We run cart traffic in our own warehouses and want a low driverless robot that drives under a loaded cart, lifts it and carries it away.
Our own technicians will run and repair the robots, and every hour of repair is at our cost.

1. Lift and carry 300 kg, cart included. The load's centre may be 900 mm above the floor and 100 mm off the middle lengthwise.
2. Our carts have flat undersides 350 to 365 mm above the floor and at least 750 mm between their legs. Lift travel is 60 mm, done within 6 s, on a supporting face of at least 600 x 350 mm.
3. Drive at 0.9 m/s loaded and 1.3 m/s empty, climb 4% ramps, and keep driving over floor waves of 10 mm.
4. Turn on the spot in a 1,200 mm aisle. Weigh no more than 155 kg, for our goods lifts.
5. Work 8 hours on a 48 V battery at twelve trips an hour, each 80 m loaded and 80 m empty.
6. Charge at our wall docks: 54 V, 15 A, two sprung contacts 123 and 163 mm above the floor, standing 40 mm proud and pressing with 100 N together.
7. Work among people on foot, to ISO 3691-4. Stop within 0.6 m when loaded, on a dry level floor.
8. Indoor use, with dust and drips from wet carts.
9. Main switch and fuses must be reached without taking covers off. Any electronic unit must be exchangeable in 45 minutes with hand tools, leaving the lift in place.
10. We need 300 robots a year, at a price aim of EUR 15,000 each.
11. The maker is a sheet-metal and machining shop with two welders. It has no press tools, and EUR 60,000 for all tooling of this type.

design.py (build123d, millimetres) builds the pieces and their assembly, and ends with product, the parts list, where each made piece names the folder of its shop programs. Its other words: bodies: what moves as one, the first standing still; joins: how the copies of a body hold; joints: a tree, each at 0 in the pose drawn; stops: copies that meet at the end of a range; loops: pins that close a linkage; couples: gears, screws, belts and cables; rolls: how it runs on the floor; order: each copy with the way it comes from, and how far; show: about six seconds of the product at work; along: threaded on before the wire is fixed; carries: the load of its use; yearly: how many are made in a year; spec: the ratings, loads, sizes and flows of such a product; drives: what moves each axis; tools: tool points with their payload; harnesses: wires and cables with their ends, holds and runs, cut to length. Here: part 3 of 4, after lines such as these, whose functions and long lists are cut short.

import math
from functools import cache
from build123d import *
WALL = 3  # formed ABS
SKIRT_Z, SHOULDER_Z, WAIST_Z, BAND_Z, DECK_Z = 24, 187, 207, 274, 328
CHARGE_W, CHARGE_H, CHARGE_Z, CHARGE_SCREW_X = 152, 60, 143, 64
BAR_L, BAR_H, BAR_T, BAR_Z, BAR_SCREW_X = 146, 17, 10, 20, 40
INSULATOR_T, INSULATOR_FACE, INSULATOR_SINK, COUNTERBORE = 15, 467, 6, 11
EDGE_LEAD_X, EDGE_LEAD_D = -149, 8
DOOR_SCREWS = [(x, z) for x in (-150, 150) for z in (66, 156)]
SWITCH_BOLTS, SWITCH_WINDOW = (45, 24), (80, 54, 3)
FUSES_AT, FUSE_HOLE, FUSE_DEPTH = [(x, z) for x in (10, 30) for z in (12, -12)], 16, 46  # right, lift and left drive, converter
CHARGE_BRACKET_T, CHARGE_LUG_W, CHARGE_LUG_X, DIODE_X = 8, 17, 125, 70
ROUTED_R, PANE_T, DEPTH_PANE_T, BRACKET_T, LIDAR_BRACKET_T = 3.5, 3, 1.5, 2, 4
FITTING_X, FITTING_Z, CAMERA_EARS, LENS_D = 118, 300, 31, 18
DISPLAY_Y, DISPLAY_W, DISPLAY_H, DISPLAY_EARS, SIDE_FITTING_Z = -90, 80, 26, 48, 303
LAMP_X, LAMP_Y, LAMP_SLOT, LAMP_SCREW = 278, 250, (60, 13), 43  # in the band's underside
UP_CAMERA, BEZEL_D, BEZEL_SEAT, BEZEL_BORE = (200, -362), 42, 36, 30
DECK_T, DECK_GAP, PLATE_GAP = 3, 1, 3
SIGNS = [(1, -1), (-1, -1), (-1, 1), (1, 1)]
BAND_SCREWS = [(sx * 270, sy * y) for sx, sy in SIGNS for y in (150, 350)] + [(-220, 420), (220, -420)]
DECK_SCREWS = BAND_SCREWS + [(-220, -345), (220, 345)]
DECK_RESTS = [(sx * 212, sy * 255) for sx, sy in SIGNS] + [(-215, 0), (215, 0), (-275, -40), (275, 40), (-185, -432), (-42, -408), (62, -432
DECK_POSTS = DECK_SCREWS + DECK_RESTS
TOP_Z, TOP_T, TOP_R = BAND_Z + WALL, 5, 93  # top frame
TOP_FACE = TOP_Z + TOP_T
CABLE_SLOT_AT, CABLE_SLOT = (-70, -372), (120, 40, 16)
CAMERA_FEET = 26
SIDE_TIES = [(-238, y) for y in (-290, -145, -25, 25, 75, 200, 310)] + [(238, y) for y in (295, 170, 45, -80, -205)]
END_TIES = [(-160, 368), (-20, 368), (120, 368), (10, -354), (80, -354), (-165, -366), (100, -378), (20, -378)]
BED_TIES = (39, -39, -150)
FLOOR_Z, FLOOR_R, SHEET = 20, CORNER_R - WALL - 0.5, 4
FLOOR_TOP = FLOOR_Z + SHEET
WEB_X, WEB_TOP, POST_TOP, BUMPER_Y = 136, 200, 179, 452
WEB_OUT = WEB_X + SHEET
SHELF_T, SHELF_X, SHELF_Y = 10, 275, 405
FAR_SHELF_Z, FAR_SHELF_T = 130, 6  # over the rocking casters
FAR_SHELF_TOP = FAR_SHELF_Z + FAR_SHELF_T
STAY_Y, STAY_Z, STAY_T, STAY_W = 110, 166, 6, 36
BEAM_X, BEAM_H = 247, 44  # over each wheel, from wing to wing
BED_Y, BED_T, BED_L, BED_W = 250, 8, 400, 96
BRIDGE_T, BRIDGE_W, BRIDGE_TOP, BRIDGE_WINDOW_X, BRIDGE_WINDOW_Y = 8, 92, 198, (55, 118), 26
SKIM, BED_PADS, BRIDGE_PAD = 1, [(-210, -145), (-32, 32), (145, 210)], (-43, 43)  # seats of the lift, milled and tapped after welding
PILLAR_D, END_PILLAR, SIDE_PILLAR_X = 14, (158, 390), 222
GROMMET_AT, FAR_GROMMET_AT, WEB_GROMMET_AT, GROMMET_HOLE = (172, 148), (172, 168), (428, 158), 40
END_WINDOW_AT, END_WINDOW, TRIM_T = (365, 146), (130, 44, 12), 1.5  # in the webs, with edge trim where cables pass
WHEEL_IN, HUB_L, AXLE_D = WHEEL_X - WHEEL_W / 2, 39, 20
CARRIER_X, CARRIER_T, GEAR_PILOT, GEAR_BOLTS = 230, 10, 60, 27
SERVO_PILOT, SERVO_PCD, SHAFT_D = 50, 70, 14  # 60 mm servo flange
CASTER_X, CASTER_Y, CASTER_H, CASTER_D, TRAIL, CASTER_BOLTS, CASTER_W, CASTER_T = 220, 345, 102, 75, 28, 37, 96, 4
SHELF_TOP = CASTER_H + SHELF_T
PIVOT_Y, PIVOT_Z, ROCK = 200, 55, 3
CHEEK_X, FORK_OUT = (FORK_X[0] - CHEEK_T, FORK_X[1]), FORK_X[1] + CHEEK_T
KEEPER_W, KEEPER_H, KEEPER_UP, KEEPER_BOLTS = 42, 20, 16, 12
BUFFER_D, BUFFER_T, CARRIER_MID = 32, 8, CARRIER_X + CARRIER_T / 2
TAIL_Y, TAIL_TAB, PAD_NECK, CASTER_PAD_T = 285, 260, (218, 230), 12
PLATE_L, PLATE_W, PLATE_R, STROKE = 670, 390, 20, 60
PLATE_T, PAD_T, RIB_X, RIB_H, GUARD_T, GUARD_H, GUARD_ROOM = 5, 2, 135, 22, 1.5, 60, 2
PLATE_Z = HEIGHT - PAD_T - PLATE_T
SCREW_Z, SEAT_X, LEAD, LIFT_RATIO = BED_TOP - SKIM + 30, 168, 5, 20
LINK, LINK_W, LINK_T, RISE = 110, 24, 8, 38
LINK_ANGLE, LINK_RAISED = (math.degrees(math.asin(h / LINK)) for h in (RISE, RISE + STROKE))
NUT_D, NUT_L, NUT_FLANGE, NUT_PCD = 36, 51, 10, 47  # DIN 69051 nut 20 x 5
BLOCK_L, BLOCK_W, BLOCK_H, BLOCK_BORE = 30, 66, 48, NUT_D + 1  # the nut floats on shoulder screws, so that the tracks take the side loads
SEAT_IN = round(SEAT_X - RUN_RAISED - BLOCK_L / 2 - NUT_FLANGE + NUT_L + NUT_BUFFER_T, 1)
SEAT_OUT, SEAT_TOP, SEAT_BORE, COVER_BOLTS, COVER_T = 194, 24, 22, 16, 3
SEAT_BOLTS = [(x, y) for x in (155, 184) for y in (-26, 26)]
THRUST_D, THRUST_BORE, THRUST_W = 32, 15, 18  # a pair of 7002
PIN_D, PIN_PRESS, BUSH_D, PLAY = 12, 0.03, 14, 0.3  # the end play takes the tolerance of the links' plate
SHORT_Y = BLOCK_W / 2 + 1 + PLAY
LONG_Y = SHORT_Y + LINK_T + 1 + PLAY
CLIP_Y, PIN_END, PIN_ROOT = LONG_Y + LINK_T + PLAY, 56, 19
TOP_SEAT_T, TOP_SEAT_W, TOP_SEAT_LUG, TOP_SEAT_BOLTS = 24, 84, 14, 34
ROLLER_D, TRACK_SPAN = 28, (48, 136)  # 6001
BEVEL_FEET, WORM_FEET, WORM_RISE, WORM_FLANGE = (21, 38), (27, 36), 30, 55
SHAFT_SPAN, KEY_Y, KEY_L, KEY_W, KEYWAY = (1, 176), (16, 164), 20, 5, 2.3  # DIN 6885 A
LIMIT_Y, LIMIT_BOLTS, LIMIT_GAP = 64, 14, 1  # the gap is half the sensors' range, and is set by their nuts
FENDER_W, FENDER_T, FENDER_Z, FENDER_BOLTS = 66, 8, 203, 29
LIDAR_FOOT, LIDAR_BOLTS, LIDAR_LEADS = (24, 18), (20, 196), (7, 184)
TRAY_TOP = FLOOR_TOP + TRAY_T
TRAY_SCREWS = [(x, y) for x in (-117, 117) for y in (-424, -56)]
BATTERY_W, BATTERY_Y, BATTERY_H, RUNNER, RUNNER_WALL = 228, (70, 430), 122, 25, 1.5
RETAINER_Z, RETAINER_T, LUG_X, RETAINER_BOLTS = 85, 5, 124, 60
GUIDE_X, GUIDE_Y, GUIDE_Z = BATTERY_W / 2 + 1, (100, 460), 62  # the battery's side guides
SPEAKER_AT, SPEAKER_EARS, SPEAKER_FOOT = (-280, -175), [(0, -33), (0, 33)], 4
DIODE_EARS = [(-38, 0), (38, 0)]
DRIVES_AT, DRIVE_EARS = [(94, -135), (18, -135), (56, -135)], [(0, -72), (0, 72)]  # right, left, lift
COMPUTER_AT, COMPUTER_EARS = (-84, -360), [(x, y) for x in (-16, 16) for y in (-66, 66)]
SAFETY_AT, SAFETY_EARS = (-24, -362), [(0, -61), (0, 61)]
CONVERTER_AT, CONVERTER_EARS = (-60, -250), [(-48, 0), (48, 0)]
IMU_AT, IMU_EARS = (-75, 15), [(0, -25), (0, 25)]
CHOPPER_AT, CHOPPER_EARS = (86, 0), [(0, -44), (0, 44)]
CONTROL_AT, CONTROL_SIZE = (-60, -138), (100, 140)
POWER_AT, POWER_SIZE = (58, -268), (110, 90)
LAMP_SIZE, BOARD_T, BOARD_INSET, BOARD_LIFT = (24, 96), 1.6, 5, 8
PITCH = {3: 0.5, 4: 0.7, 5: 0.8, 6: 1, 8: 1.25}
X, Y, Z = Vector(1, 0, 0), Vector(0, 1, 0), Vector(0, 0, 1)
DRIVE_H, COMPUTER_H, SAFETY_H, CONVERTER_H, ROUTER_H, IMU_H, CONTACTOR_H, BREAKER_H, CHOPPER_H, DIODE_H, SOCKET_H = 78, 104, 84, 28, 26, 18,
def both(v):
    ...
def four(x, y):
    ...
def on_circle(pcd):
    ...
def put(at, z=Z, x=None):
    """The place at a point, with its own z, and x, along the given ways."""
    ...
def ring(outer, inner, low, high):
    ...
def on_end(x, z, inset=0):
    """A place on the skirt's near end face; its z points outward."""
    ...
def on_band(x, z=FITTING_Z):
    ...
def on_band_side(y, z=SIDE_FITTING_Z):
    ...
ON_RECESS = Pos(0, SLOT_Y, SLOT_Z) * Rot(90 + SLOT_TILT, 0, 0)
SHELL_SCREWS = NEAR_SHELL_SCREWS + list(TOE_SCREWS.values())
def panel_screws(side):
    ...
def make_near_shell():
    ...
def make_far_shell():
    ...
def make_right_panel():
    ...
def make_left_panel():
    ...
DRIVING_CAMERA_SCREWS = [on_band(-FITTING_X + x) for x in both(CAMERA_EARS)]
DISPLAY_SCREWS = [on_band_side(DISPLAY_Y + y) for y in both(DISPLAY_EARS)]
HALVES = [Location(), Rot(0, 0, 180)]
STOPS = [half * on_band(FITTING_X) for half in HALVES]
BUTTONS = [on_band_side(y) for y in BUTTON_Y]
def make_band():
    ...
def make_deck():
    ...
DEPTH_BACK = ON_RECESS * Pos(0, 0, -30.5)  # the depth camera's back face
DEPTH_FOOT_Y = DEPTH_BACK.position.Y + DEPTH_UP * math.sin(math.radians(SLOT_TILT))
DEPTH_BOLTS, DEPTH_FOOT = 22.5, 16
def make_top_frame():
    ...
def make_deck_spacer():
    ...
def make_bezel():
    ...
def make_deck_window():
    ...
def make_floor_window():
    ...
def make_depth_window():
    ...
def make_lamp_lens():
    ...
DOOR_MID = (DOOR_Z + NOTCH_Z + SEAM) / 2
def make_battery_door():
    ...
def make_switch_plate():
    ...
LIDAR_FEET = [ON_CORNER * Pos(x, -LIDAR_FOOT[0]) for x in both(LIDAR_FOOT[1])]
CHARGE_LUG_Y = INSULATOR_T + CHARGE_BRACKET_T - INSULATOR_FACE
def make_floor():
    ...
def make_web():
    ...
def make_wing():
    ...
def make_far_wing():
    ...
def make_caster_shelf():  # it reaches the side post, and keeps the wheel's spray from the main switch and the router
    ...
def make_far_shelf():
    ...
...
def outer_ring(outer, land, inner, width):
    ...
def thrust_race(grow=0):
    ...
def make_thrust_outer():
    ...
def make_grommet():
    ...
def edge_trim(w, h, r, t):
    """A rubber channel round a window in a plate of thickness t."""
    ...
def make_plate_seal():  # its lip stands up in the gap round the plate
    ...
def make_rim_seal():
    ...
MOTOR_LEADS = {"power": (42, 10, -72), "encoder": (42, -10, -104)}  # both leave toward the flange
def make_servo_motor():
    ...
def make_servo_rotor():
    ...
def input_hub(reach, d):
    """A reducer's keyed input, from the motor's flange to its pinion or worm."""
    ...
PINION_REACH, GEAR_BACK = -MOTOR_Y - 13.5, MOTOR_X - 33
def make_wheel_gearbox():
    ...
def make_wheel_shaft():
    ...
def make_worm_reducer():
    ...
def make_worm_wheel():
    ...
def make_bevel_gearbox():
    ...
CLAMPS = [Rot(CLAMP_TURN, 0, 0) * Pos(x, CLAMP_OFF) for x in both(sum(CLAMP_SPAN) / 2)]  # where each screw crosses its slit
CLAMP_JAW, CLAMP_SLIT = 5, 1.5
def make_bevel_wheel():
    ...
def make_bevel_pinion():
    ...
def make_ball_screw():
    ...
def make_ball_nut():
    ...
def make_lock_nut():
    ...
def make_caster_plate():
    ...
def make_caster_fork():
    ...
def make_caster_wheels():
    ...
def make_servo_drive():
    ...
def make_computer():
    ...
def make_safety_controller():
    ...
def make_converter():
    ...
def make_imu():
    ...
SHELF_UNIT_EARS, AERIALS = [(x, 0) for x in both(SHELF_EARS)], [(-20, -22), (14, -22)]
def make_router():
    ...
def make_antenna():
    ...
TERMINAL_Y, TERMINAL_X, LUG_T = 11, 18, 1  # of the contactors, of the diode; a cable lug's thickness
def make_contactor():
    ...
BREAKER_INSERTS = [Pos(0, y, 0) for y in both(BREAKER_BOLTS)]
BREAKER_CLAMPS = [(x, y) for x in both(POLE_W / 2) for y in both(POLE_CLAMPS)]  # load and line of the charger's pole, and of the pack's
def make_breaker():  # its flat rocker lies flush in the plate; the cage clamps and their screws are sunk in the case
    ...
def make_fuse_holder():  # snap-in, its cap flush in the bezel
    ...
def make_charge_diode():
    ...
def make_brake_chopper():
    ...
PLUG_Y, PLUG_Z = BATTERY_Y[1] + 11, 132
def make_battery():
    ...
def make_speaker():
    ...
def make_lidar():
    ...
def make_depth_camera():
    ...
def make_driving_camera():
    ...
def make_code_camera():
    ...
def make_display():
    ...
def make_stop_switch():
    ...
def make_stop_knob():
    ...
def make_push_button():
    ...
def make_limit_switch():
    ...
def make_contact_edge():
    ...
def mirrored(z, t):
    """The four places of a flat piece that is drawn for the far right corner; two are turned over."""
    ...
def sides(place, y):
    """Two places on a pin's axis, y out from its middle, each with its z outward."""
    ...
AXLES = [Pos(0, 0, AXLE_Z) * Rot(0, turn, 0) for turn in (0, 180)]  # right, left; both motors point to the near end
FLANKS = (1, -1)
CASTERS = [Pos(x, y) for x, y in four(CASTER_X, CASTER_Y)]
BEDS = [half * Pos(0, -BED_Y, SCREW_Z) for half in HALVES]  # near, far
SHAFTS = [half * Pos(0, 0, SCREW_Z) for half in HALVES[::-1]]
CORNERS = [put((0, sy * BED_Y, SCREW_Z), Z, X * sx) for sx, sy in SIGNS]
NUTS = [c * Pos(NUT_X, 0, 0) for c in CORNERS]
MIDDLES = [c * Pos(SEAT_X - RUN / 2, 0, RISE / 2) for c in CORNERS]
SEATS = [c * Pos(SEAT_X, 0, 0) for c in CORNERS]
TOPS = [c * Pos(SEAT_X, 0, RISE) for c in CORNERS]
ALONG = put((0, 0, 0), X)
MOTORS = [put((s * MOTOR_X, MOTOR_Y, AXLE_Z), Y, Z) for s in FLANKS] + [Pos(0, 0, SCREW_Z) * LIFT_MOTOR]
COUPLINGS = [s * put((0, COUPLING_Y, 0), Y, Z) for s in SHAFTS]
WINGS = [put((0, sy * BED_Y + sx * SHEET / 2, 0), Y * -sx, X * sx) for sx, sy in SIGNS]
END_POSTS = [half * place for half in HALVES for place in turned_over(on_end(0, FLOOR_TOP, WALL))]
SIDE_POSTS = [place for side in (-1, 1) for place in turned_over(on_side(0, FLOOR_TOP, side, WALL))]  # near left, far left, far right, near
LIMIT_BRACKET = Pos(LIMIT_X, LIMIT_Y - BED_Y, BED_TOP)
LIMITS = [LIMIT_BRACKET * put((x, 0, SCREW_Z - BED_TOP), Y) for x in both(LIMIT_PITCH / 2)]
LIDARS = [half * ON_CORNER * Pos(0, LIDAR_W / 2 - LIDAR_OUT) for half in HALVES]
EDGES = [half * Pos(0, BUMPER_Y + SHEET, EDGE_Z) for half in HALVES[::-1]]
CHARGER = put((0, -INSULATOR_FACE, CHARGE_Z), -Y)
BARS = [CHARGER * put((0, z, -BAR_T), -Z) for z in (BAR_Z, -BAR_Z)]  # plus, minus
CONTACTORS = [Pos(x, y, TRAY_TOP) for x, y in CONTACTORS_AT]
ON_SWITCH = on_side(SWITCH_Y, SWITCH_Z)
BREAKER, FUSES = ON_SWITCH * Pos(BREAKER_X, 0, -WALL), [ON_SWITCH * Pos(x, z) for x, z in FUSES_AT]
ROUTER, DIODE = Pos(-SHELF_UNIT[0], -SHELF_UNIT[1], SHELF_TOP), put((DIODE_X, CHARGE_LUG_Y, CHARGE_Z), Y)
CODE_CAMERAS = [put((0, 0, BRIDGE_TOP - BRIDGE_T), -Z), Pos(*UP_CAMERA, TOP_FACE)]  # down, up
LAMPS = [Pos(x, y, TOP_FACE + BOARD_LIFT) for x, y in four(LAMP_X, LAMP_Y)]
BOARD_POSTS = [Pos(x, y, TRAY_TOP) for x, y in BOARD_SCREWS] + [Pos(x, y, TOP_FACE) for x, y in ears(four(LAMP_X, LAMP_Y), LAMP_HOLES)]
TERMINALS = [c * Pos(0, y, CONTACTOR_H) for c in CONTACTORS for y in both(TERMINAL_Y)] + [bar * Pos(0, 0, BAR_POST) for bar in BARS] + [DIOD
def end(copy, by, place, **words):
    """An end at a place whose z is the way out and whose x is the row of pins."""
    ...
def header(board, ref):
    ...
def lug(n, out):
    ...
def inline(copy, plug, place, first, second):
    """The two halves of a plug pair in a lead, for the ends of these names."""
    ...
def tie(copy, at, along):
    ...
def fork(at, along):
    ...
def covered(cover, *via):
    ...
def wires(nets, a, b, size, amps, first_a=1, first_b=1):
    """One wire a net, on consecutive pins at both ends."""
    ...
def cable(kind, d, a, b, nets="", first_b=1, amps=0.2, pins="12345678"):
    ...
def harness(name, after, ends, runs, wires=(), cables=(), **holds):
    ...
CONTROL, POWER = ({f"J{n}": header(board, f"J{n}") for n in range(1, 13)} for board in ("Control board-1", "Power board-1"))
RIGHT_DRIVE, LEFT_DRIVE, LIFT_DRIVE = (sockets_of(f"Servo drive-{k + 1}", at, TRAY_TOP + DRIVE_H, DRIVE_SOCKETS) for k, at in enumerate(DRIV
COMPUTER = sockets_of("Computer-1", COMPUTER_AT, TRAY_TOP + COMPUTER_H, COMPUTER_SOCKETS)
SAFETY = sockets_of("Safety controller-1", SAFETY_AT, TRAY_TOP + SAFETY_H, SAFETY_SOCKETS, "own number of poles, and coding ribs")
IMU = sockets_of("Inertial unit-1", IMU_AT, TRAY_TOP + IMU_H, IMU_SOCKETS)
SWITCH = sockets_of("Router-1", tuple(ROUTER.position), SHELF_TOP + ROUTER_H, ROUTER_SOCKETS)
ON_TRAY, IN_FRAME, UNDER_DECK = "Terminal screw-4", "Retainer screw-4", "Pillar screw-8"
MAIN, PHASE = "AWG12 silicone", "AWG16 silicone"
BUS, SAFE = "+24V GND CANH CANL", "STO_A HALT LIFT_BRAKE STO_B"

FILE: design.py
harness("Drive bus", ON_TRAY, {"board": CONTROL["J3"], "left": LEFT_DRIVE["bus"], "lift": LIFT_DRIVE["bus"], "right": RIGHT_DRIVE["bus"]},
        [covered("twisted", "board", 135, [-2, -146, 140], "left"), covered("twisted", "left", 70, [37, -143, 144], "lift"), covered("twisted", "lift", 70, [75, -143, 144], "right")],
        wires(BUS, "board", "left", "AWG24", 0.3) + wires(BUS, "left", "lift", "AWG24", 0.2, 5) + wires(BUS, "lift", "right", "AWG24", 0.1, 5))
harness("Drive safety", ON_TRAY, {"unit": SAFETY["drives"], "left": LEFT_DRIVE["safety"], "lift": LIFT_DRIVE["safety"], "right": RIGHT_DRIVE["safety"]},
        [covered("twisted", "unit", 222, [-44, -325, 160], [-36, -205, 150], "a", 40, "b", 82, "right"), covered("twisted", "a", 46, "left"), covered("twisted", "b", 46, "lift")],
        wires(SAFE, "unit", "left", "AWG24", 0.3) + wires(SAFE, "left", "lift", "AWG24", 0.3, 5) + wires(SAFE, "lift", "right", "AWG24", 0.1, 5)
        + wires("LEFT_A LEFT_B", "unit", "left", "AWG24", 0.1, 5, 9) + wires("RIGHT_A RIGHT_B", "unit", "right", "AWG24", 0.1, 7, 9),
        a=fork((-6, -165, 152), X), b=fork((32, -165, 152), X))
harness("Precharge", ON_TRAY, {"unit": SAFETY["precharge"], "board": POWER["J9"]}, [covered("twisted", "unit", 185, [20, -304, 154], [74, -286, 110], "board")], wires("PRE_IN PRE_OUT", "unit", "board", "AWG24", 0.5))
harness("Computer supply", ON_TRAY, {"board": CONTROL["J2"], "unit": COMPUTER["supply"]}, [covered("twisted", "board", 212, [-94, -200, 112], [-86, -285, 156], "unit")],
        wires("+12V_PC GND", "board", "unit", "AWG20", 2.7) + wires("CANH CANL", "board", "unit", "AWG24", 0.1, 3, 3))
harness("Inertial unit", ON_TRAY, {"board": CONTROL["J5"], "unit": IMU["bus"]}, [covered("twisted", "board", 120, [-75, -30, 74], "unit")], wires("+5V GND CANH CANL", "board", "unit", "AWG26", 0.1))
COILS = [end(f"Contactor-{k + 1}", "lead", place * put((-16, 0, CONTACTOR_H - 4), Z, Y) * Pos(6, 0), pitch=2) for k, place in enumerate(CONTACTORS)]
harness("Safety supply", ON_TRAY, {"board": CONTROL["J8"], "unit": SAFETY["supply"], "charging": COILS[1], "dock": POWER["J10"]},
        [covered("twisted", "board", 208, [-32, -240, 120], [-20, -310, 150], "unit"), ["board", 235, [-14, -225, 105], [10, -330, 116], "charging"], ["board", 190, [-12, -228, 112], [6, -275, 90], "dock"]],
        wires("+24V GND", "board", "unit", "AWG22", 1.5) + wires("BRAKES BRAKES_RETURN", "board", "unit", "AWG22", 0.6, 3, 3) + wires("CANH CANL", "board", "unit", "AWG24", 0.1, 5, 5)
        + wires("DOCK_SENSE", "board", "dock", "AWG24", 0.1, 7) + wires("CHARGE +24V", "board", "charging", "AWG24", 0.13, 8))
harness("Drive contactor coil", ON_TRAY, {"unit": SAFETY["contactor"], "coil": COILS[0]}, [["unit", 200, [0, -332, 160], [68, -354, 124], "coil"]],
        wires("COIL COIL_RETURN MIRROR MIRROR_RETURN", "unit", "coil", "AWG24", 0.13))

# Power runs along the right web. The switch plate and the charging plate are wired on the bench, and plugged in the frame.
RIGHT_WAY, WAY_Z = WEB_OUT + 6, 183
PACK_PLUG = inline("Cross stay-1", "XT90", put((RIGHT_WAY + 1, -STAY_Y, WAY_Z), Y, Z), "Battery.switch", "Main switch.battery")  # shrouded sockets on the pack's side
CHARGE_PLUG = inline("Charge diode-1", "Powerpole", put((80, -434, CHARGE_Z - 18.5), -X), "Charging.switch", "Charge switch.plate")
POLES = [end("Breaker-1", "ferrule", BREAKER * put((x, y, -BREAKER_H), -Z)) for x, y in BREAKER_CLAMPS]
ON_BREAKER, ON_CHARGER = "Breaker screw-2", "Terminal screw-8"


def in_frame(plug):
    return {**plug, "after": IN_FRAME}


harness("Battery", IN_FRAME, {"pack": end("Battery-1", "SB50", put((10, PLUG_Y, PLUG_Z), X, Z)), "switch": PACK_PLUG[0]},
        [covered("sleeve", "pack", 250, [138, *WEB_GROMMET_AT], [176, 392, 168], "t1", 175, [FAR_GROMMET_AT[0] - 4, BED_Y, FAR_GROMMET_AT[1] + 6], "t2", 98, "t3", 117, "t4", 32, "switch")],
        wires("PACK GND", "pack", "switch", MAIN, 25), **{f"t{k + 1}": tie("Web-1", (RIGHT_WAY, y, WAY_Z), -Y) for k, y in enumerate((320, 155, 58, -58))})
harness("Main switch", ON_BREAKER, {"battery": in_frame(PACK_PLUG[1]), "in": POLES[3], "out": POLES[2], "board": in_frame(POWER["J1"])},
        [covered("sleeve", "battery", 45, "t", 114, [GROMMET_AT[0], -BED_Y, GROMMET_AT[1] + 6], "a"), ["a", 110, [205, -308, 168], "in"], ["a", 67, "b"], ["out", 120, [215, -322, 132], "b"],
         covered("sleeve", "b", 170, [138, -336, 152], [80, -318, 138], "board")],
        wires("PACK", "battery", "in", MAIN, 25) + wires("GND", "battery", "board", MAIN, 25, 2) + wires("BAT", "out", "board", MAIN, 25, 1, 2),
        t=tie("Web-1", (RIGHT_WAY, -175, WAY_Z), -Y), a=fork((178, -275, 160), -Y), b=fork((156, -334, 152), -X))
harness("Charge switch", ON_BREAKER, {"plate": in_frame(CHARGE_PLUG[1]), "in": POLES[1], "out": POLES[0], "board": in_frame(POWER["J7"])},
        [covered("sleeve", "plate", 56, [116, -418, 122], "a"), ["a", 175, [138, -368, 140], [215, -342, 154], "in"], ["a", 54, "b"], ["out", 185, [138, -354, 134], "b"],
         covered("sleeve", "b", 140, [40, -326, 128], "board")],
        wires("CHARGER", "plate", "in", MAIN, 15) + wires("GND", "plate", "board", MAIN, 15, 2) + wires("DOCK", "out", "board", MAIN, 15, 1, 2),
        a=fork((118, -392, 126), (0, 1, 0.4)), b=fork((92, -350, 134), -X))
FUSED = (("MOT", "RIGHT", 10), ("MOT", "LIFT", 10), ("MOT", "LEFT", 10), ("LOGIC", "AUX", 3))
harness("Fuses", ON_BREAKER, {"board": in_frame(POWER["J12"]), **{f"f{k + 1}": end(f"Fuse holder-{k + 1}", "spade 6.3", place * put((0, 0, -FUSE_DEPTH), -Z, Y), pitch=8) for k, place in enumerate(FUSES)}},
        [covered("braid", "board", 225, [66, -268, 120], [138, -316, 138], "a"), *[["a", length, f"f{k + 1}"] for k, length in enumerate((63, 63, 69, 69))]],
        [wire for k, (rail, load, amps) in enumerate(FUSED)
         for wire in wires(rail, "board", f"f{k + 1}", "AWG14 silicone", amps, k + 1) + wires(load, "board", f"f{k + 1}", PHASE, amps, k + 5, 2)],
        a=fork((205, -298, 140), (1, 0.35, 0)))
harness("Charging plus", ON_CHARGER, {"bar": lug(5, X), "diode": lug(8, Z)}, [["bar", 105, [40, -438, 172], [76, -422, 176], "diode"]], wires("BAR", "bar", "diode", MAIN, 15))
harness("Charging", ON_CHARGER, {"bar": lug(6, X), "diode": lug(7, -X), "switch": CHARGE_PLUG[0]},
        [["bar", 57, "switch"], ["diode", 80, [22, -422, 136], "switch"]], wires("CHARGER", "diode", "switch", MAIN, 15) + wires("GND", "bar", "switch", MAIN, 15, 1, 2))


def motor_harness(name, n, drive, brake, runs, **holds):
    """The brake's pair goes to its own plug, if it has one, or else to the drive."""
    ends = {lead: end(f"Servo motor-{n}", "lead", MOTORS[n - 1] * Pos(*at), pitch=2.5) for lead, at in MOTOR_LEADS.items()}
    pair = wires("BRAKES BRAKES_RETURN", "power", "brake", "AWG22 silicone", 0.3, 5) if brake else wires("BRAKE BRAKE_RETURN", "power", "motor", PHASE, 0.3, 5, 5)
    harness(name, IN_FRAME, {**ends, "motor": drive["motor"], "feedback": drive["encoder"], **({"brake": brake} if brake else {})}, runs,
            wires("U V W", "power", "motor", PHASE, 10) + wires("PE", "power", "motor", PHASE, 0, 4, 4) + pair,
            [cable("5x0.14 screened robot cable", 4.6, "encoder", "feedback", "ENC_5V ENC_0V DATA_P DATA_N SCREEN")], **holds)


UNDER_BRIDGE = BRIDGE_TOP - BRIDGE_T - 6
motor_harness("Right motor", 1, RIGHT_DRIVE, CONTROL["J12"],
              [covered("sleeve", "power", 275, [189, -40, 140], [138, 34, 154], "t"), ["encoder", 290, [169, -40, 140], [138, 22, 154], "t"],
               covered("sleeve", "t", 185, [58, 0, 176], [82, -60, 172], "motor"), ["t", 225, [52, 0, 176], [78, -80, 176], "feedback"], ["t", 280, [46, 0, 176], [26, -50, 160], [-30, -68, 125], "brake"]],
              t=tie("Bridge-1", (92, 36, UNDER_BRIDGE), -X))
motor_harness("Left motor", 2, LEFT_DRIVE, CONTROL["J11"],
              [covered("sleeve", "power", 215, [-168, -75, 138], [-138, -38, 152], "t"), ["encoder", 270, [-186, -70, 138], [-138, -24, 152], "t"],
               covered("sleeve", "t", 143, [-2, -62, 170], "motor"), ["t", 160, [-8, -80, 168], "feedback"], ["t", 170, [-44, -56, 150], "brake"]], t=tie("Bridge-1", (-75, -36, UNDER_BRIDGE), X))
motor_harness("Lift motor", 3, LIFT_DRIVE, None, [covered("sleeve", "power", 205, [72, -66, 250], "motor"), ["encoder", 230, [90, -76, 240], [58, -112, 180], "feedback"]])

# Signals run along the left web
harness("Lift limits", IN_FRAME, {"board": CONTROL["J6"], **{name: end(f"Limit sensor-{k + 1}", "lead", LIMITS[k] * Pos(0, 0, 24)) for k, name in enumerate(("low", "high"))}},
        [["low", 80, [52, -135, 222], "a"], ["high", 130, [95, -135, 222], "a"], ["a", 175, [-16, -124, 160], "board"]],
        cables=[cable("3x0.14 cable", 3.5, "low", "board", "+24V GND LOW_IN"), cable("3x0.14 cable", 3.5, "high", "board", "+24V GND HIGH_IN", 4)], a=fork((20, -134, 200), (-1, 0, -0.6)))
harness("Battery signals", IN_FRAME, {"board": CONTROL["J4"], "pack": end("Battery-1", "M8 4", put((-40, PLUG_Y, PLUG_Z), -X))},
        [["board", 170, [-118, -96, 150], "t1", 105, "t2", 104, "t3", 164, "t4", 68, "t5", 130, [-122, 436, 150], "pack"]], cables=[cable("4x0.14 screened cable", 4.4, "board", "pack", "CANH CANL WAKE GND")],
        **{f"t{k + 1}": tie("Web-2", (3 - WEB_X, y, WAY_Z), Y) for k, y in enumerate((-52, 52, 155, 318, 385))})
harness("Speaker", IN_FRAME, {"board": CONTROL["J9"], "unit": end("Speaker-1", "lead", Pos(*SPEAKER_AT, FLOOR_TOP + 24), pitch=2)},
        [covered("twisted", "board", 350, [-116, -178, 122], [-138, -208, 138], [-200, -234, 130], [-262, -205, 95], "unit")], wires("SPK_P SPK_N", "board", "unit", "AWG26", 0.5))
harness("Router supply", IN_FRAME, {"board": CONTROL["J10"], "unit": SWITCH["supply"]},
        [["board", 290, [-112, -184, 135], [-138, -200, 156], [-180, -BED_Y, 150], [-186, -300, 168], "unit"]], wires("+12V GND", "board", "unit", "AWG24", 0.35))
PATCH, USB = ("Cat6 slim patch cable", 3.8), ("USB cable", 3.8)
harness("Computer network", IN_FRAME, {"unit": COMPUTER["lan"], "router": SWITCH["lan1"]}, [["unit", 185, [-138, -332, 212], "router"]], cables=[cable(*PATCH, "unit", "router")])


def sensor_harness(name, k, inputs, port, runs, **holds):
    leads = [end(f"Lidar-{k + 1}", plug, LIDARS[k] * put((x, 8, LIDAR_LEADS[1]), Y)) for plug, x in zip(("M8 8", "M8 4"), both(LIDAR_LEADS[0]))]
    ends = {"fields": leads[0], "scans": leads[1], "edge": end(f"Contact edge-{k + 1}", "M5 3", EDGES[k] * put((EDGE_LEAD_X, 5, 0), -Y)), "safety": inputs, "router": port}
    harness(name, IN_FRAME, ends, runs, cables=[cable("8x0.14 cable", 4.8, "fields", "safety", "+24V GND FIELD_A FIELD_B CASE_1 CASE_1_NOT CASE_2 CASE_2_NOT"),
                                                cable("2x0.14 cable", 3.2, "edge", "safety", "EDGE EDGE_RETURN", 9, pins="13"), cable(*PATCH, "scans", "router")], **holds)


sensor_harness("Near sensors", 0, SAFETY["near"], SWITCH["lan2"],
               [["edge", 125, [150, -416, 70], "p", 95, [138, -415, 158], "a"], ["fields", 41, "f"], ["scans", 46, "f"], ["f", 124, [138, -358, 160], "a", 145, [10, -408, 168], "safety"],
                ["f", 160, [138, -312, 208], "t1", 79, "t2", 112, "t3", 120, [-200, -312, 214], "router"]],
               p=tie("End pillar-1", (158, -399, 128), Z), f=fork((176, -340, 184), (-1, 0.3, 0)), a=fork((90, -406, 160), -X),
               **{f"t{k + 1}": tie("Lift bed-1", (x, -BED_Y - BED_W / 2 - 3, WEB_TOP + BED_T / 2), -X) for k, x in enumerate(BED_TIES)})
sensor_harness("Far sensors", 1, SAFETY["far"], SWITCH["lan3"],
               [["edge", 155, [-150, 416, 70], [-155, 412, 130], "p", 150, [-148, 372, 205], "f"], ["fields", 74, "f"], ["scans", 70, "f"],
                ["f", 160, [-FAR_GROMMET_AT[0], BED_Y, FAR_GROMMET_AT[1] + 6], "t1", 94, "t2", 125, "t3", 104, "t4", 135, [-167, -BED_Y, GROMMET_AT[1]], "a"],
                ["a", 256, [-138, -318, 148], [-115, -348, 186], [-50, -362, 190], "safety"], ["a", 195, [-175, -335, 196], [-228, -340, 208], "router"]],
               p=tie("Far pillar-1", (-158, 399, 170), Z), f=fork((-180, 305, 168), -Y), a=fork((-165, -280, 148), -Y),
               **{f"t{k + 1}": tie("Web-2", (-RIGHT_WAY, y, WAY_Z), -Y) for k, y in enumerate((155, 62, -62, -165))})
CAMERA_LEADS = [end(f"Positioning camera-{k + 1}", "lead", place * put((0, s * 18, 15), Y * s)) for k, (place, s) in enumerate(zip(CODE_CAMERAS, (1, -1)))]
harness("Floor camera", IN_FRAME, {"camera": CAMERA_LEADS[0], "unit": COMPUTER["usb1"]}, [["camera", 225, [-72, -108, 176], "t", 228, [-112, -295, 184], [-92, -335, 200], "unit"]],
        cables=[cable(*USB, "camera", "unit", amps=0.4)], t=tie("Web-2", (3 - WEB_X, -175, WAY_Z), -Y))

# Under the deck; everything comes up through the top frame's slot, inside the waist
ON_TOP = TOP_FACE + 4
harness("Deck camera", UNDER_DECK, {"camera": CAMERA_LEADS[1], "unit": COMPUTER["usb2"]}, [["camera", 130, [170, -408, 294], "t1", 81, "t2", 195, [-50, -374, 268], "unit"]],
        cables=[cable(*USB, "camera", "unit", amps=0.4)], t1=tie("Top frame-1", (*END_TIES[6], ON_TOP), -X), t2=tie("Top frame-1", (*END_TIES[7], ON_TOP), -X))
harness("Depth camera", UNDER_DECK, {"camera": end("Depth camera-1", "USB-C", DEPTH_BACK * put((-45, 0, 12), -X)), "unit": COMPUTER["usb3"]},
        [["camera", 210, [-88, -415, 302], [-84, -380, 275], "unit"]], cables=[cable(*USB, "camera", "unit", amps=0.4)])
harness("Driving camera", UNDER_DECK, {"camera": end("Driving camera-1", "lead", on_band(-FITTING_X) * put((0, 0, -WALL - 22), -Z)), "unit": COMPUTER["usb4"]},
        [["camera", 200, [-104, -382, 280], "unit"]], cables=[cable(*USB, "camera", "unit")])
# The band parts at two plugs, both behind the near shell
BAND_PLUG = inline("Web-2", "Micro-Fit 2x5", put((5 - WEB_X, -320, WAY_Z + 3), Y, Z), "Band lead.band", "Band.board")
harness("Band lead", IN_FRAME, {"board": CONTROL["J7"], "band": BAND_PLUG[0]}, [covered("braid", "board", 150, [-112, -125, 130], "w", 155, "band")],
        wires("+12V RED GREEN BLUE +5V GND TX RX WAKE GND", "board", "band", "AWG26", 0.2), w=tie("Web-2", (5 - WEB_X, -160, 172), -Y))
harness("Band", UNDER_DECK,
        {"board": BAND_PLUG[1], "safety": SAFETY["stops"], "display": end("Display-1", "JST PH 4", on_band_side(DISPLAY_Y) * put((0, 0, -WALL - 11), -Z)),
         **{f"lamp{n}": header(f"Lamp board-{n}", "J1") for n in (1, 2, 3, 4)},
         **{name: end(f"Stop switch-{k + 1}", "ferrule", STOPS[k] * put((0, 0, -34), -Z), pitch=4.5) for k, name in enumerate(("near", "far"))},
         **{name: end(copy, "solder", place * put((0, 0, -26), -Z), pitch=3) for name, copy, place in zip(("power", "reset", "release"), ("Power button-1", "Push button-1", "Push button-2"), BUTTONS)}},
        [covered("braid", "board", 105, [-124, -358, 205], "a"), ["safety", 163, [-38, -380, 200], "a"], ["a", 130, [-55, -358, 288], "e4", 71, "e5", 100, [116, -390, 300], "near"],
         covered("braid", "a", 100, [-118, -364, 287], "e6", 145, [-228, -360, 288], "t1", 146, "t2", 121, "t3", 51, "t4", 51, "t5", 126, "t6", 111, "t7", 115, "e1", 141, "e2", 141, "e3", 190, [228, 362, 290], "t8"),
         covered("braid", "lamp4", 120, [252, 225, 312], "t9", 126, "t10", 126, "t11", 126, "t12"),
         ["t1", 85, [-255, -255, 314], "lamp2"], ["t2", 100, "display"], ["t3", 80, "power"], ["t4", 75, "reset"], ["t5", 75, "release"], ["t6", 95, [-255, 245, 314], "lamp3"], ["e1", 85, "far"],
         ["t8", 90, [255, 262, 314], "lamp4"], ["t12", 90, [255, -245, 314], "lamp1"]],
        [wire for a, b in (("board", "lamp2"), ("lamp2", "lamp3"), ("lamp3", "lamp4"), ("lamp4", "lamp1")) for wire in wires("+12V RED GREEN BLUE", a, b, "AWG26", 0.2)]
        + wires("+5V GND TX RX", "board", "display", "AWG26", 0.2, 5) + wires("WAKE GND", "board", "power", "AWG26", 0.1, 9)
        + wires("NEAR_A NEAR_A_RETURN NEAR_B NEAR_B_RETURN", "safety", "near", "AWG24", 0.1) + wires("FAR_A FAR_A_RETURN FAR_B FAR_B_RETURN", "safety", "far", "AWG24", 0.1, 5)
        + wires("RESET RESET_RETURN", "safety", "reset", "AWG24", 0.1, 9) + wires("RELEASE_NO RELEASE_NO_RETURN RELEASE_NC RELEASE_NC_RETURN", "safety", "release", "AWG26", 0.1, 11),
        a=fork((-95, -360, 250), Z),
        **{f"t{k + 1}": tie("Top frame-1", (*at, ON_TOP), Y) for k, at in enumerate(SIDE_TIES)}, **{f"e{k + 1}": tie("Top frame-1", (*at, ON_TOP), X) for k, at in enumerate(END_TIES[:6])})

if __name__ == "__main__":
    assembly = Compound(children=[
        Pos(0, 0, FLOOR_Z) * make_floor(),  # Floor-1
        *[put((x, 0, 0), X) * make_web() for x in (WEB_X, -WEB_OUT)],  # Web
        *[place * make_wing() for place in WINGS[:2]],  # Wing
        *[place * make_far_wing() for place in WINGS[2:]],  # Far wing
        *[place * make_caster_shelf() for place in mirrored(CASTER_H, SHELF_T)[:2]],  # Caster shelf
        *[place * make_far_shelf() for place in mirrored(FAR_SHELF_Z, FAR_SHELF_T)[2:]],  # Far shelf
        *[place * make_cross_stay() for place in mirrored(STAY_Z, STAY_T)],  # Cross stay
        *[place * make_pivot_stay() for place in mirrored(STAY_Z, STAY_T)[:1:-1]],  # Pivot stay
        *[h * put((BEAM_X, 0, STAY_Z + STAY_T), X) * make_wheel_beam() for h in HALVES],  # Wheel beam
        *[put((s * x, PIVOT_Y, 0), X * s, Y * s) * make_pivot_cheek() for s in FLANKS for x in CHEEK_X],  # Pivot cheek
        *[put((0, PIVOT_Y + s * SHEET / 2, 0), Y * -s, X * s) * make_pivot_gusset() for s in FLANKS],  # Pivot gusset
        *[bed * Pos(0, 0, WEB_TOP - SCREW_Z) * make_lift_bed() for bed in BEDS],  # Lift bed
        *[c * Pos(0, y, -ROLLER_D / 2 - TRACK_H / 2) * make_track() for c in CORNERS for y in both(SHORT_Y + LINK_T / 2)],  # Track
        Pos(0, 0, BRIDGE_TOP - BRIDGE_T) * make_bridge(),  # Bridge-1
        *[place * make_end_post() for place in END_POSTS],  # End post
        *[place * make_side_post() for place in SIDE_POSTS[:3]],  # Side post
        SIDE_POSTS[3] * make_breaker_post(),  # Breaker post-1
        *[half * put((0, -BUMPER_Y, FLOOR_TOP + BUMPER_H / 2), -Y) * make_bumper_bar() for half in HALVES],  # Bumper bar
        *[put((s * (WEB_X - CHARGE_LUG_W / 2), CHARGE_LUG_Y + STAY_T * (s > 0), CHARGE_Z), Y * -s, X * s) * make_charge_lug() for s in FLANKS],  # Charge lug
        *[Pos(x, BATTERY_Y[0], FLOOR_TOP + RUNNER / 2) * make_runner() for x in both(88)],  # Runner
        *[put((s * (WEB_X - LUG_W / 2), BATTERY_Y[1] - STAY_T * (s < 0), RETAINER_Z), Y * -s, X * s) * make_battery_lug() for s in (1, -1)],  # Battery lug
        *[place * make_battery_guide() for place in mirrored(GUIDE_Z, SHEET)[:1:-1]],  # Battery guide
        *[Pos(x, y, TOP_Z) * make_end_pillar() for x, y in four(*END_PILLAR)[:2]],  # End pillar
        *[Pos(x, y, TOP_Z) * make_far_pillar() for x, y in four(*END_PILLAR)[2:]],  # Far pillar
        *[Pos(x, y, TOP_Z) * make_side_pillar() for x, y in four(SIDE_PILLAR_X, STAY_Y)],  # Side pillar
        *[put((sx * x, sy * BED_Y, z), Y) * make_grommet() for (sx, sy), (x, z) in zip(SIGNS, [GROMMET_AT] * 2 + [FAR_GROMMET_AT] * 2)],  # Grommet
        put((WEB_X + SHEET / 2, *WEB_GROMMET_AT), X) * make_grommet(),  # Grommet-5
        *[put((s * (WEB_X + SHEET / 2), -END_WINDOW_AT[0], END_WINDOW_AT[1]), X) * edge_trim(*END_WINDOW, SHEET) for s in FLANKS],  # Window trim

        *[c * make_caster_plate() for c in CASTERS],  # Caster plate
        *[c * make_caster_fork() for c in CASTERS],  # Caster fork
        *[c * Pos(0, TRAIL, CASTER_D / 2) * make_caster_wheels() for c in CASTERS],  # Caster wheels
        *[c * put((x, y, CASTER_H - CASTER_T), -Z) * cap_screw(8, 12) for c in CASTERS for x, y in four(CASTER_BOLTS, CASTER_BOLTS)],  # Caster screw

        *[put((s * CARRIER_MID - CARRIER_T / 2, 0, 0), X) * make_carrier() for s in FLANKS],  # Carrier
        *[place * make_caster_pad() for place in mirrored(CASTER_H, CASTER_PAD_T)[:1:-1]],  # Caster pad
        *[put((s * BOSS_SPAN[0], PIVOT_Y, PIVOT_Z), X * s) * make_pivot_boss() for s in FLANKS],  # Pivot boss
        *[put((s * x, PIVOT_Y, PIVOT_Z), X * s * way) * make_pivot_bush() for s in FLANKS for x, way in zip(BOSS_SPAN, (1, -1))],  # Pivot bush
        *[put((s * FORK_OUT, PIVOT_Y, PIVOT_Z), X * s, Z) * make_pivot_pin() for s in FLANKS],  # Pivot pin
        *[put((s * FORK_OUT, PIVOT_Y, PIVOT_Z + KEEPER_UP), X * s) * make_pin_keeper() for s in FLANKS],  # Pin keeper
        *[put((s * (FORK_OUT + SHEET), PIVOT_Y + y, z), X * s) * cap_screw(5, 12) for s in FLANKS for y, z in KEEPER_HOLES],  # Keeper screw
        *[put((s * x, y, z), -Z) * make_buffer() for s in FLANKS for x, y, z in ((CARRIER_MID, -STAY_Y, STAY_Z), (CASTER_X, CASTER_Y, FAR_SHELF_Z))],  # Buffer
        *[a * make_wheel_gearbox() for a in AXLES],  # Wheel gearbox
        *[a * make_wheel_shaft() for a in AXLES],  # Wheel gearbox output
        *[m * input_hub(PINION_REACH, 20) for m in MOTORS[:2]],  # Wheel gearbox input
        *[a * put((CARRIER_X + CARRIER_T, y, z), X) * button_screw(6, 20) for a in AXLES for y, z in four(GEAR_BOLTS, GEAR_BOLTS)],  # Gearbox screw
        *[m * make_servo_motor() for m in MOTORS],  # Servo motor
        *[m * make_servo_rotor() for m in MOTORS],  # Servo rotor
        *[m * put((x, y, -8), -Z) * cap_screw(5, 16) for m in MOTORS for x, y in on_circle(SERVO_PCD)],  # Motor screw
        *[a * put((WHEEL_IN, 0, 0), X, Z) * make_wheel_hub() for a in AXLES],  # Wheel hub
        *[a * put((WHEEL_IN, 0, 0), X, Z) * make_tyre() for a in AXLES],  # Tyre
        *[a * put((WHEEL_IN + HUB_L, 0, 0), X) * make_wheel_washer() for a in AXLES],  # Wheel washer
        *[a * put((WHEEL_IN + HUB_L + SHEET, 0, 0), X) * cap_screw(8, 20) for a in AXLES],  # Wheel screw

        Pos(0, 0, SCREW_Z) * make_worm_reducer(),  # Worm reducer-1
        MOTORS[2] * input_hub(85, 20),  # Worm-1
        Pos(0, 0, SCREW_Z) * make_worm_wheel(),  # Worm wheel-1
        *[Pos(x, y, BRIDGE_TOP - SKIM + 6) * cap_screw(6, 12) for x, y in four(*WORM_FEET)],  # Reducer screw
        *[s * put((0, 0, 0), Y, Z) * make_lift_shaft() for s in SHAFTS],  # Lift shaft
        *[s * Pos(0, y, KEY_SEAT) * make_key() for s in SHAFTS for y in KEY_Y],  # Key
        *[c * flip * make_coupling() for c in COUPLINGS for flip in FLIPS],  # Coupling
        *[c * make_coupling_disc() for c in COUPLINGS],  # Coupling disc
        *[c * flip * GRUB * make_set_screw() for c in COUPLINGS for flip in FLIPS],  # Set screw
        *[bed * make_bevel_gearbox() for bed in BEDS],  # Bevel gearbox
        *[bed * make_bevel_pinion() for bed in BEDS],  # Bevel pinion
        *[bed * make_bevel_wheel() for bed in BEDS],  # Bevel wheel
        *[bed * c * Pos(0, 0, CLAMP_JAW) * cap_screw(4, 12) for bed in BEDS for c in CLAMPS],  # Clamp screw
        *[bed * Pos(x, y, -22) * cap_screw(6, 16) for bed in BEDS for x, y in four(*BEVEL_FEET)],  # Bevel screw
        *[c * make_ball_screw() for c in CORNERS[::3]],  # Ball screw RH
        *[c * make_ball_screw() for c in CORNERS[1:3]],  # Ball screw LH
        *[n * put((-BLOCK_L / 2, 0, 0), X) * make_ball_nut() for n in NUTS[::3]],  # Ball nut RH
        *[n * put((-BLOCK_L / 2, 0, 0), X) * make_ball_nut() for n in NUTS[1:3]],  # Ball nut LH
        *[n * ALONG * make_nut_block() for n in NUTS],  # Nut block
        *[n * put((SHOULDER_FACE, y, z), -X) * make_shoulder_screw() for n in NUTS for y, z in on_circle(NUT_PCD)],  # Flange screw
        *[place * make_block_pin() for n in NUTS for place in sides(n, 0)],  # Block pin
        *[place * ring(17.1, PIN_D, 0, LINK_T) for n in NUTS for place in sides(n, SHORT_Y)],  # Guide wheel inner
        *[place * outer_ring(ROLLER_D, 23, 17.2, LINK_T) for n in NUTS for place in sides(n, SHORT_Y)],  # Guide wheel outer
        *[c * make_chassis_seat() for c in CORNERS],  # Chassis seat
        *[c * put((SEAT_IN, 0, 0), -X) * make_nut_buffer() for c in CORNERS],  # Nut buffer
        *[c * Pos(x, y, SEAT_TOP - SEAT_SINK) * cap_screw(6, 55) for c in CORNERS for x, y in SEAT_BOLTS],  # Seat screw
        *[place * make_seat_pin() for s in SEATS for place in sides(s, 0)],  # Seat pin
        *[c * put((SEAT_OUT - THRUST_W, 0, 0), X) * thrust_race() for c in CORNERS],  # Thrust bearing inner
        *[c * put((SEAT_OUT - THRUST_W, 0, 0), X) * make_thrust_outer() for c in CORNERS],  # Thrust bearing outer
        *[c * put((SEAT_OUT, 0, 0), X) * make_lock_nut() for c in CORNERS],  # Lock nut
        *[c * put((SEAT_OUT, 0, 0), X) * make_bearing_cover() for c in CORNERS],  # Bearing cover
        *[c * put((SEAT_OUT + COVER_T, y, z), X) * cap_screw(4, 10) for c in CORNERS for y, z in four(COVER_BOLTS, COVER_BOLTS)],  # Cover screw
        *[place * make_short_link() for s in SEATS for place in sides(s * Rot(0, 180 + LINK_ANGLE, 0), SHORT_Y)],  # Short link
        *[place * make_long_link() for n in NUTS for place in sides(n * Rot(0, -LINK_ANGLE, 0), LONG_Y)],  # Long link
        *[place * put((0, 0, 0), Y) * make_link_pin() for place in MIDDLES],  # Link pin
        *[place * put((0, 0, 0), Y) * make_top_pin() for place in TOPS],  # Top pin
        *[place * ring(12, 6.4, 0, 1.6) for t in TOPS for place in sides(t, LONG_Y + LINK_T)],  # Pin washer
        *[place * make_pin_nut() for t in TOPS for place in sides(t, LONG_Y + LINK_T + 1.6)],  # Pin nut
        *[place * Rot(180, 0, 0) * make_link_bush() for s in SEATS for place in sides(s, SHORT_Y + LINK_T)],  # Link bush
        *[place * make_link_bush() for pin in NUTS + MIDDLES for place in sides(pin, LONG_Y)],  # Link bush
        *[place * Rot(180, 0, 0) * make_link_bush() for t in TOPS for place in sides(t, TOP_SEAT_W / 2)],  # Link bush
        *[place * Rot(0, 0, s * 90) * make_circlip() for pin in NUTS + MIDDLES for s, place in zip((1, -1), sides(pin, CLIP_Y))],  # Circlip
        *[t * ALONG * make_top_seat() for t in TOPS],  # Top seat
        Pos(0, 0, PLATE_Z) * make_lift_plate(),  # Lift plate-1
        *[h * put((RIB_X, 0, PLATE_Z), X) * make_plate_rib() for h in HALVES],  # Plate rib
        *[h * put((-PLATE_W / 2, 0, PLATE_Z), X) * make_plate_guard() for h in HALVES],  # Plate guard
        *[Pos(x, y, PLATE_Z + PLATE_T) * sunk_screw(5, 16) for x, y in PLATE_SCREWS],  # Plate screw
        Pos(0, 0, PLATE_Z + PLATE_T) * make_plate_pad(),  # Plate pad-1
        LIMIT_BRACKET * make_limit_bracket(),  # Limit bracket-1
        *[LIMIT_BRACKET * Pos(x, 18, 2) * cap_screw(4, 8) for x in both(LIMIT_BOLTS)],  # Limit screw
        *[place * make_limit_switch() for place in LIMITS],  # Limit sensor

        *[place * Pos(0, 0, z) * hexagon(13, 4, 8) for place in LIMITS for z in (-4, 2)],  # Sensor nut

        Pos(0, 0, FLOOR_TOP) * make_tray(),  # Tray-1
        *[Pos(x, y, TRAY_TOP) * cap_screw(4, 10) for x, y in TRAY_SCREWS],  # Tray screw
        *[Pos(x, y, TRAY_TOP) * make_servo_drive() for x, y in DRIVES_AT],  # Servo drive
        Pos(*COMPUTER_AT, TRAY_TOP) * make_computer(),  # Computer-1
        Pos(*SAFETY_AT, TRAY_TOP) * make_safety_controller(),  # Safety controller-1
        Pos(*CONVERTER_AT, TRAY_TOP) * make_converter(),  # Converter-1
        Pos(*IMU_AT, TRAY_TOP) * make_imu(),  # Inertial unit-1
        Pos(*CHOPPER_AT, TRAY_TOP) * make_brake_chopper(),  # Brake chopper-1
        *[place * make_contactor() for place in CONTACTORS],  # Contactor
        *[Pos(x, y, TRAY_TOP + 3) * cap_screw(4, 8) for x, y in UNIT_SCREWS],  # Unit screw
        Pos(*CONTROL_AT, TRAY_TOP + BOARD_LIFT) * make_control_board(),  # Control board-1
        Pos(*POWER_AT, TRAY_TOP + BOARD_LIFT) * make_power_board(),  # Power board-1
        *[place * make_lamp_board() for place in LAMPS],  # Lamp board
        *[place * make_board_spacer() for place in BOARD_POSTS],  # Board spacer
        *[place * Pos(0, 0, BOARD_LIFT + BOARD_T) * cap_screw(3, 6) for place in BOARD_POSTS],  # Board screw
        ON_SWITCH * Pos(0, 0, -WALL) * make_switch_plate(),  # Switch plate-1
        BREAKER * make_breaker(),  # Breaker-1
        *[BREAKER * place * Pos(0, 0, WALL) * sunk_screw(3, 10) for place in BREAKER_INSERTS],  # Breaker screw
        *[place * make_fuse_holder() for place in FUSES],  # Fuse holder
        ROUTER * make_router(),  # Router-1
        *[ROUTER * Pos(x, y, ROUTER_H) * make_antenna() for x, y in AERIALS],  # Antenna
        *[ROUTER * Pos(x, y, 3) * cap_screw(4, 10) for x, y in SHELF_UNIT_EARS],  # Shelf screw
        *[place * Pos(0, 0, LUG_T) * cap_screw(5, 8) for place in TERMINALS],  # Terminal screw
        Pos(*SPEAKER_AT, FLOOR_TOP) * make_speaker(),  # Speaker-1
        *[Pos(x, y, FLOOR_TOP + SPEAKER_FOOT) * cap_screw(4, 8) for x, y in ears([SPEAKER_AT], SPEAKER_EARS)],  # Speaker screw
        *[place * make_code_camera() for place in CODE_CAMERAS],  # Positioning camera
        *[place * Pos(x, 0, 3) * cap_screw(4, 8) for place in CODE_CAMERAS for x in both(CAMERA_FEET)],  # Camera screw
        put((0, 0, FLOOR_TOP), -Z) * make_floor_window(),  # Floor window-1
        Location() * make_battery(),  # Battery-1
        put((0, BATTERY_Y[1], RETAINER_Z), Y) * make_battery_retainer(),  # Battery retainer-1
        *[put((x, BATTERY_Y[1] + RETAINER_T, RETAINER_Z), Y) * cap_screw(5, 12) for x in both(RETAINER_BOLTS) + both(LUG_X)],  # Retainer screw
        CHARGER * Pos(0, 0, -INSULATOR_T - CHARGE_BRACKET_T) * make_charge_bracket(),  # Charge bracket-1
        *[CHARGER * Pos(x, 0, -INSULATOR_T) * cap_screw(5, 16) for x in both(CHARGE_LUG_X)],  # Bracket screw
        DIODE * make_charge_diode(),  # Charge diode-1
        *[DIODE * Pos(x, y, 3) * cap_screw(4, 8) for x, y in DIODE_EARS],  # Diode screw
        CHARGER * make_insulator(),  # Insulator-1
        *[bar * make_charging_bar() for bar in BARS],  # Charging bar
        *[bar * Pos(x, 0, INSULATOR_T - BAR_T) * cap_screw(5, 10) for bar in BARS for x in both(BAR_SCREW_X)],  # Bar screw
        *[CHARGER * Pos(x, 0, -INSULATOR_SINK) * cap_screw(5, 16) for x in both(CHARGE_SCREW_X)],  # Insulator screw
        *[place * make_edge_rail() for place in EDGES],  # Edge rail
        *[place * put((x, 2, 0), Y) * button_screw(4, 6) for place in EDGES for x in RAIL_SCREW_X],  # Rail screw
        *[place * make_contact_edge() for place in EDGES],  # Contact edge
        LIDARS[0] * Pos(0, 0, SHELF_TOP) * make_lidar_bracket(),  # Lidar bracket-1
        LIDARS[1] * Pos(0, 0, FAR_SHELF_TOP) * make_far_lidar_bracket(),  # Far lidar bracket-1
        *[place * make_lidar() for place in LIDARS],  # Lidar
        *[place * Pos(0, 0, FENDER_Z) * make_lidar_fender() for place in LIDARS],  # Lidar fender
        *[place * put((x, LIDAR_BRACKET_T, z), Y) * cap_screw(3, 10) for place in LIDARS for x, z in LIDAR_SCREWS],  # Lidar screw
        *[h * foot * Pos(0, 0, z + LIDAR_BRACKET_T) * cap_screw(5, 10) for h, z in zip(HALVES, (SHELF_TOP, FAR_SHELF_TOP)) for foot in LIDAR_FEET],  # Lidar foot screw

        Location() * make_near_shell(),  # Near shell-1
        HALVES[1] * make_far_shell(),  # Far shell-1
        Location() * make_right_panel(),  # Right panel-1
        Location() * make_left_panel(),  # Left panel-1
        HALVES[1] * on_end(0, DOOR_MID, WALL) * make_battery_door(),  # Battery door-1
        *[h * place * button_screw(4, 8) for h in HALVES for place in SHELL_SCREWS],  # Skirt screw
        *[place * button_screw(4, 8) for side in (1, -1) for place in panel_screws(side)],  # Skirt screw
        *[HALVES[1] * on_end(x, z) * button_screw(4, 8) for x, z in DOOR_SCREWS],  # Skirt screw
        *[ON_SWITCH * Pos(x, z) * button_screw(4, 8) for x, z in four(*SWITCH_BOLTS)],  # Skirt screw

        Location() * make_band(),  # Band-1
        Pos(0, 0, TOP_Z) * make_top_frame(),  # Top frame-1
        Pos(*CABLE_SLOT_AT, TOP_Z + TOP_T / 2) * edge_trim(*CABLE_SLOT, TOP_T),  # Slot trim-1
        *[Pos(x, y, TOP_FACE) * cap_screw(6, 16) for x, y in four(*END_PILLAR) + four(SIDE_PILLAR_X, STAY_Y)],  # Pillar screw
        *[Pos(x, y, TOP_FACE) * make_deck_spacer() for x, y in DECK_POSTS],  # Deck spacer
        *[put((*at, BAND_Z if at in BAND_SCREWS else TOP_Z), -Z) * button_screw(4, 16) for at in DECK_SCREWS],  # Band screw
        *[put((*at, TOP_Z), -Z) * sunk_screw(4, 16) for at in DECK_RESTS],  # Rest screw
        *[Pos(x, y, TOP_Z) * make_lamp_lens() for x, y in four(LAMP_X, LAMP_Y)],  # Lamp lens
        *[place * make_stop_switch() for place in STOPS],  # Stop switch
        *[place * make_stop_knob() for place in STOPS],  # Stop knob
        *[place * Pos(0, 0, -WALL - 5) * hexagon(27, 5, 22) for place in STOPS],  # Stop nut
        BUTTONS[0] * make_push_button(),  # Power button-1
        *[place * make_push_button() for place in BUTTONS[1:]],  # Push button
        *[place * Pos(0, 0, -WALL - 3) * hexagon(19, 3, 16) for place in BUTTONS],  # Button nut
        on_band_side(DISPLAY_Y) * make_display(),  # Display-1
        on_band(-FITTING_X) * make_driving_camera(),  # Driving camera-1
        *[place * button_screw(3, 8) for place in DRIVING_CAMERA_SCREWS + DISPLAY_SCREWS],  # Fitting screw
        ON_RECESS * Pos(0, 0, -WALL - 1.5) * make_depth_window(),  # Depth window-1
        DEPTH_BACK * make_depth_camera(),  # Depth camera-1
        Pos(0, DEPTH_FOOT_Y, TOP_FACE) * make_depth_bracket(),  # Depth bracket-1
        *[DEPTH_BACK * put((x, 0, -2), -Z) * cap_screw(3, 6) for x in both(DEPTH_BOLTS)],  # Depth screw
        *[Pos(x, DEPTH_FOOT_Y + DEPTH_FOOT, TOP_FACE + 2) * cap_screw(3, 6) for x in both(DEPTH_BOLTS)],  # Depth screw
        Pos(0, 0, DECK_Z - DECK_T) * make_deck(),  # Deck-1
        Pos(0, 0, DECK_Z - DECK_T) * make_plate_seal(),  # Plate seal-1
        Pos(0, 0, DECK_Z - DECK_T) * make_rim_seal(),  # Rim seal-1
        *[Pos(x, y, DECK_Z) * sunk_screw(3, 10) for x, y in DECK_SCREWS],  # Deck screw
        Pos(*UP_CAMERA, DECK_Z) * make_bezel(),  # Bezel-1
        Pos(*UP_CAMERA, DECK_Z) * make_deck_window(),  # Deck window-1
    ])


# ---------------------------------------------------------------- the product

def names(piece, *numbers):
    return [f"{piece}-{n}" for n in numbers]


def lot(piece, count, k=0):
    """The k-th lot of count copies."""
    return names(piece, *range(k * count + 1, (k + 1) * count + 1))


def made(material, finish, *pieces):
    return {p: {"folder": p.lower().replace(" ", "_"), "material": material, "finish": finish} for p in pieces}


def standard(size, *pieces, finish="zinc steel"):
    return {p: {"bought": size, "finish": finish} for p in pieces}


def unit(name, finish, grams, threads=(), material="steel"):
    return {"bought": name, "finish": finish, "material": material, "grams": grams, "threads": list(threads)}


def thread(d, place, depth, male=False, pitch=None):
    return {"male": male, "d": d, "pitch": pitch or PITCH[d], "from": list(place.position), "to": list((place * Pos(0, 0, -depth)).position)}


def motor_threads(place):
    return [thread(5, place * put((x, y, 0), -Z), 10) for x, y in on_circle(SERVO_PCD)]


SERVO = "brushless servo motor 48 V 400 W, 60 mm flange, 1.27 N m, 3000 rpm, with 24 V spring brake and 17-bit encoder"
WHEEL_GEAR = "right-angle planetary gearbox 16:1, size 70, 60 N m, sealed"
WORM_GEAR = "worm reducer size 030, 20:1, hollow shaft 14"
BEVEL_GEAR = "spiral bevel gearbox 1:1, size 60, hollow shaft 14 with two clamp hubs of 20 N m"
OLDHAM = "Oldham coupling 33 x 54, keyed bores 14, 16 N m, 1 mm offset"
CASTER = "twin-wheel swivel caster 75 mm, antistatic polyurethane, 250 kg"
THRUST = "angular-contact ball bearing 7002, matched pair, 15 x 32 x 18"
STOP = "emergency stop button 22 mm, 2 NC, 24 V 2 A, latching, twist to release"
LIGHT_ALLOY = "aluminium 6061-T6"

PIECES = {
    **made("mild steel S235", "black paint", "Floor", "Web", "Wing", "Far wing", "Caster shelf", "Far shelf", "Cross stay", "Pivot stay", "Wheel beam", "Pivot cheek", "Pivot gusset", "Lift bed", "Track", "Bridge", "End post",
           "Breaker post", "Side post", "Bumper bar", "Charge lug", "Runner", "Battery lug", "Battery guide", "End pillar", "Far pillar", "Side pillar",
           "Carrier", "Caster pad", "Pivot boss", "Lift plate", "Plate rib", "Plate guard"),
    **made("mild steel S235", "zinc steel", "Pin keeper", "Wheel washer", "Bearing cover", "Battery retainer", "Charge bracket"),
    **made("structural steel S355", "zinc steel", "Long link", "Short link", "Lidar bracket", "Far lidar bracket"),
    **made("steel C45", "blackened steel", "Nut block", "Chassis seat", "Top seat", "Lift shaft"),
    **made("alloy steel 42CrMo4", "blackened steel", "Link pin", "Top pin", "Block pin", "Seat pin"),
    **made("hardened shaft steel", "steel", "Pivot pin"),
    **made(LIGHT_ALLOY, "aluminium", "Wheel hub", "Deck spacer", "Lidar fender"),
    **made(LIGHT_ALLOY, "black anodised aluminium", "Bezel"),
    **made("aluminium 6063-T6", "black anodised aluminium", "Edge rail"),
    **made("aluminium 5052-H32", "aluminium", "Tray", "Top frame", "Depth bracket", "Limit bracket"),
    **made("aluminium 5052-H32", "#0b0c0d paint", "Deck"),
    **made("aluminium 5052-H32", "#ecebe8 paint", "Battery door", "Switch plate"),
    **made("ABS", "#ecebe8 plastic", "Near shell", "Far shell", "Right panel", "Left panel", "Band"),
    **made("acetal (POM)", "#eadfcb plastic", "Insulator"),
    **made("copper", "copper", "Charging bar"),
    **made("acrylic", "clear", "Lamp lens", "Deck window", "Floor window"),
    **made("acrylic", "#0c0c0e plastic", "Depth window"),  # a black grade that passes infrared
    **made("rubber NBR", "black rubber", "Plate pad", "Buffer", "Nut buffer"),
    **made("TPU", "#303030 plastic", "Tyre"),  # an antistatic compound
    **made("FR4", "green", "Control board", "Power board", "Lamp board"),
    **standard("ISO4762 M3x6", "Board screw", "Depth screw"),
    **standard("ISO4762 M3x10", "Lidar screw"),
    **standard("ISO4762 M4x8", "Unit screw", "Limit screw", "Camera screw", "Speaker screw", "Diode screw"),
    **standard("ISO4762 M4x10", "Cover screw", "Shelf screw", "Tray screw"),
    **standard("ISO4762 M4x12", "Clamp screw"),
    **standard("ISO4762 M5x8", "Terminal screw"),
    **standard("ISO4762 M5x10", "Bar screw", "Lidar foot screw"),
    **standard("ISO4762 M5x12", "Retainer screw", "Keeper screw"),
    **standard("ISO4762 M5x16", "Motor screw", "Insulator screw", "Bracket screw"),
    **standard("ISO4762 M6x12", "Reducer screw"),
    **standard("ISO4762 M6x16", "Bevel screw", "Pillar screw"),
    **standard("ISO4762 M6x55", "Seat screw"),
    **standard("ISO4762 M8x12", "Caster screw"),
    **standard("ISO4762 M8x20", "Wheel screw"),
    **standard("ISO7380 M3x8", "Fitting screw"),
    **standard("ISO7380 M4x6", "Rail screw"),
    **standard("ISO7380 M4x8", "Skirt screw", finish="blackened steel"),
    **standard("ISO7380 M4x16", "Band screw"),
    **standard("ISO7380 M6x20", "Gearbox screw"),
    **standard("ISO10642 M3x10", "Deck screw", "Breaker screw"),
    **standard("ISO10642 M4x16", "Rest screw"),
    **standard("ISO10642 M5x16", "Plate screw", finish="blackened steel"),
    **standard("ISO4026 M5x6", "Set screw"),
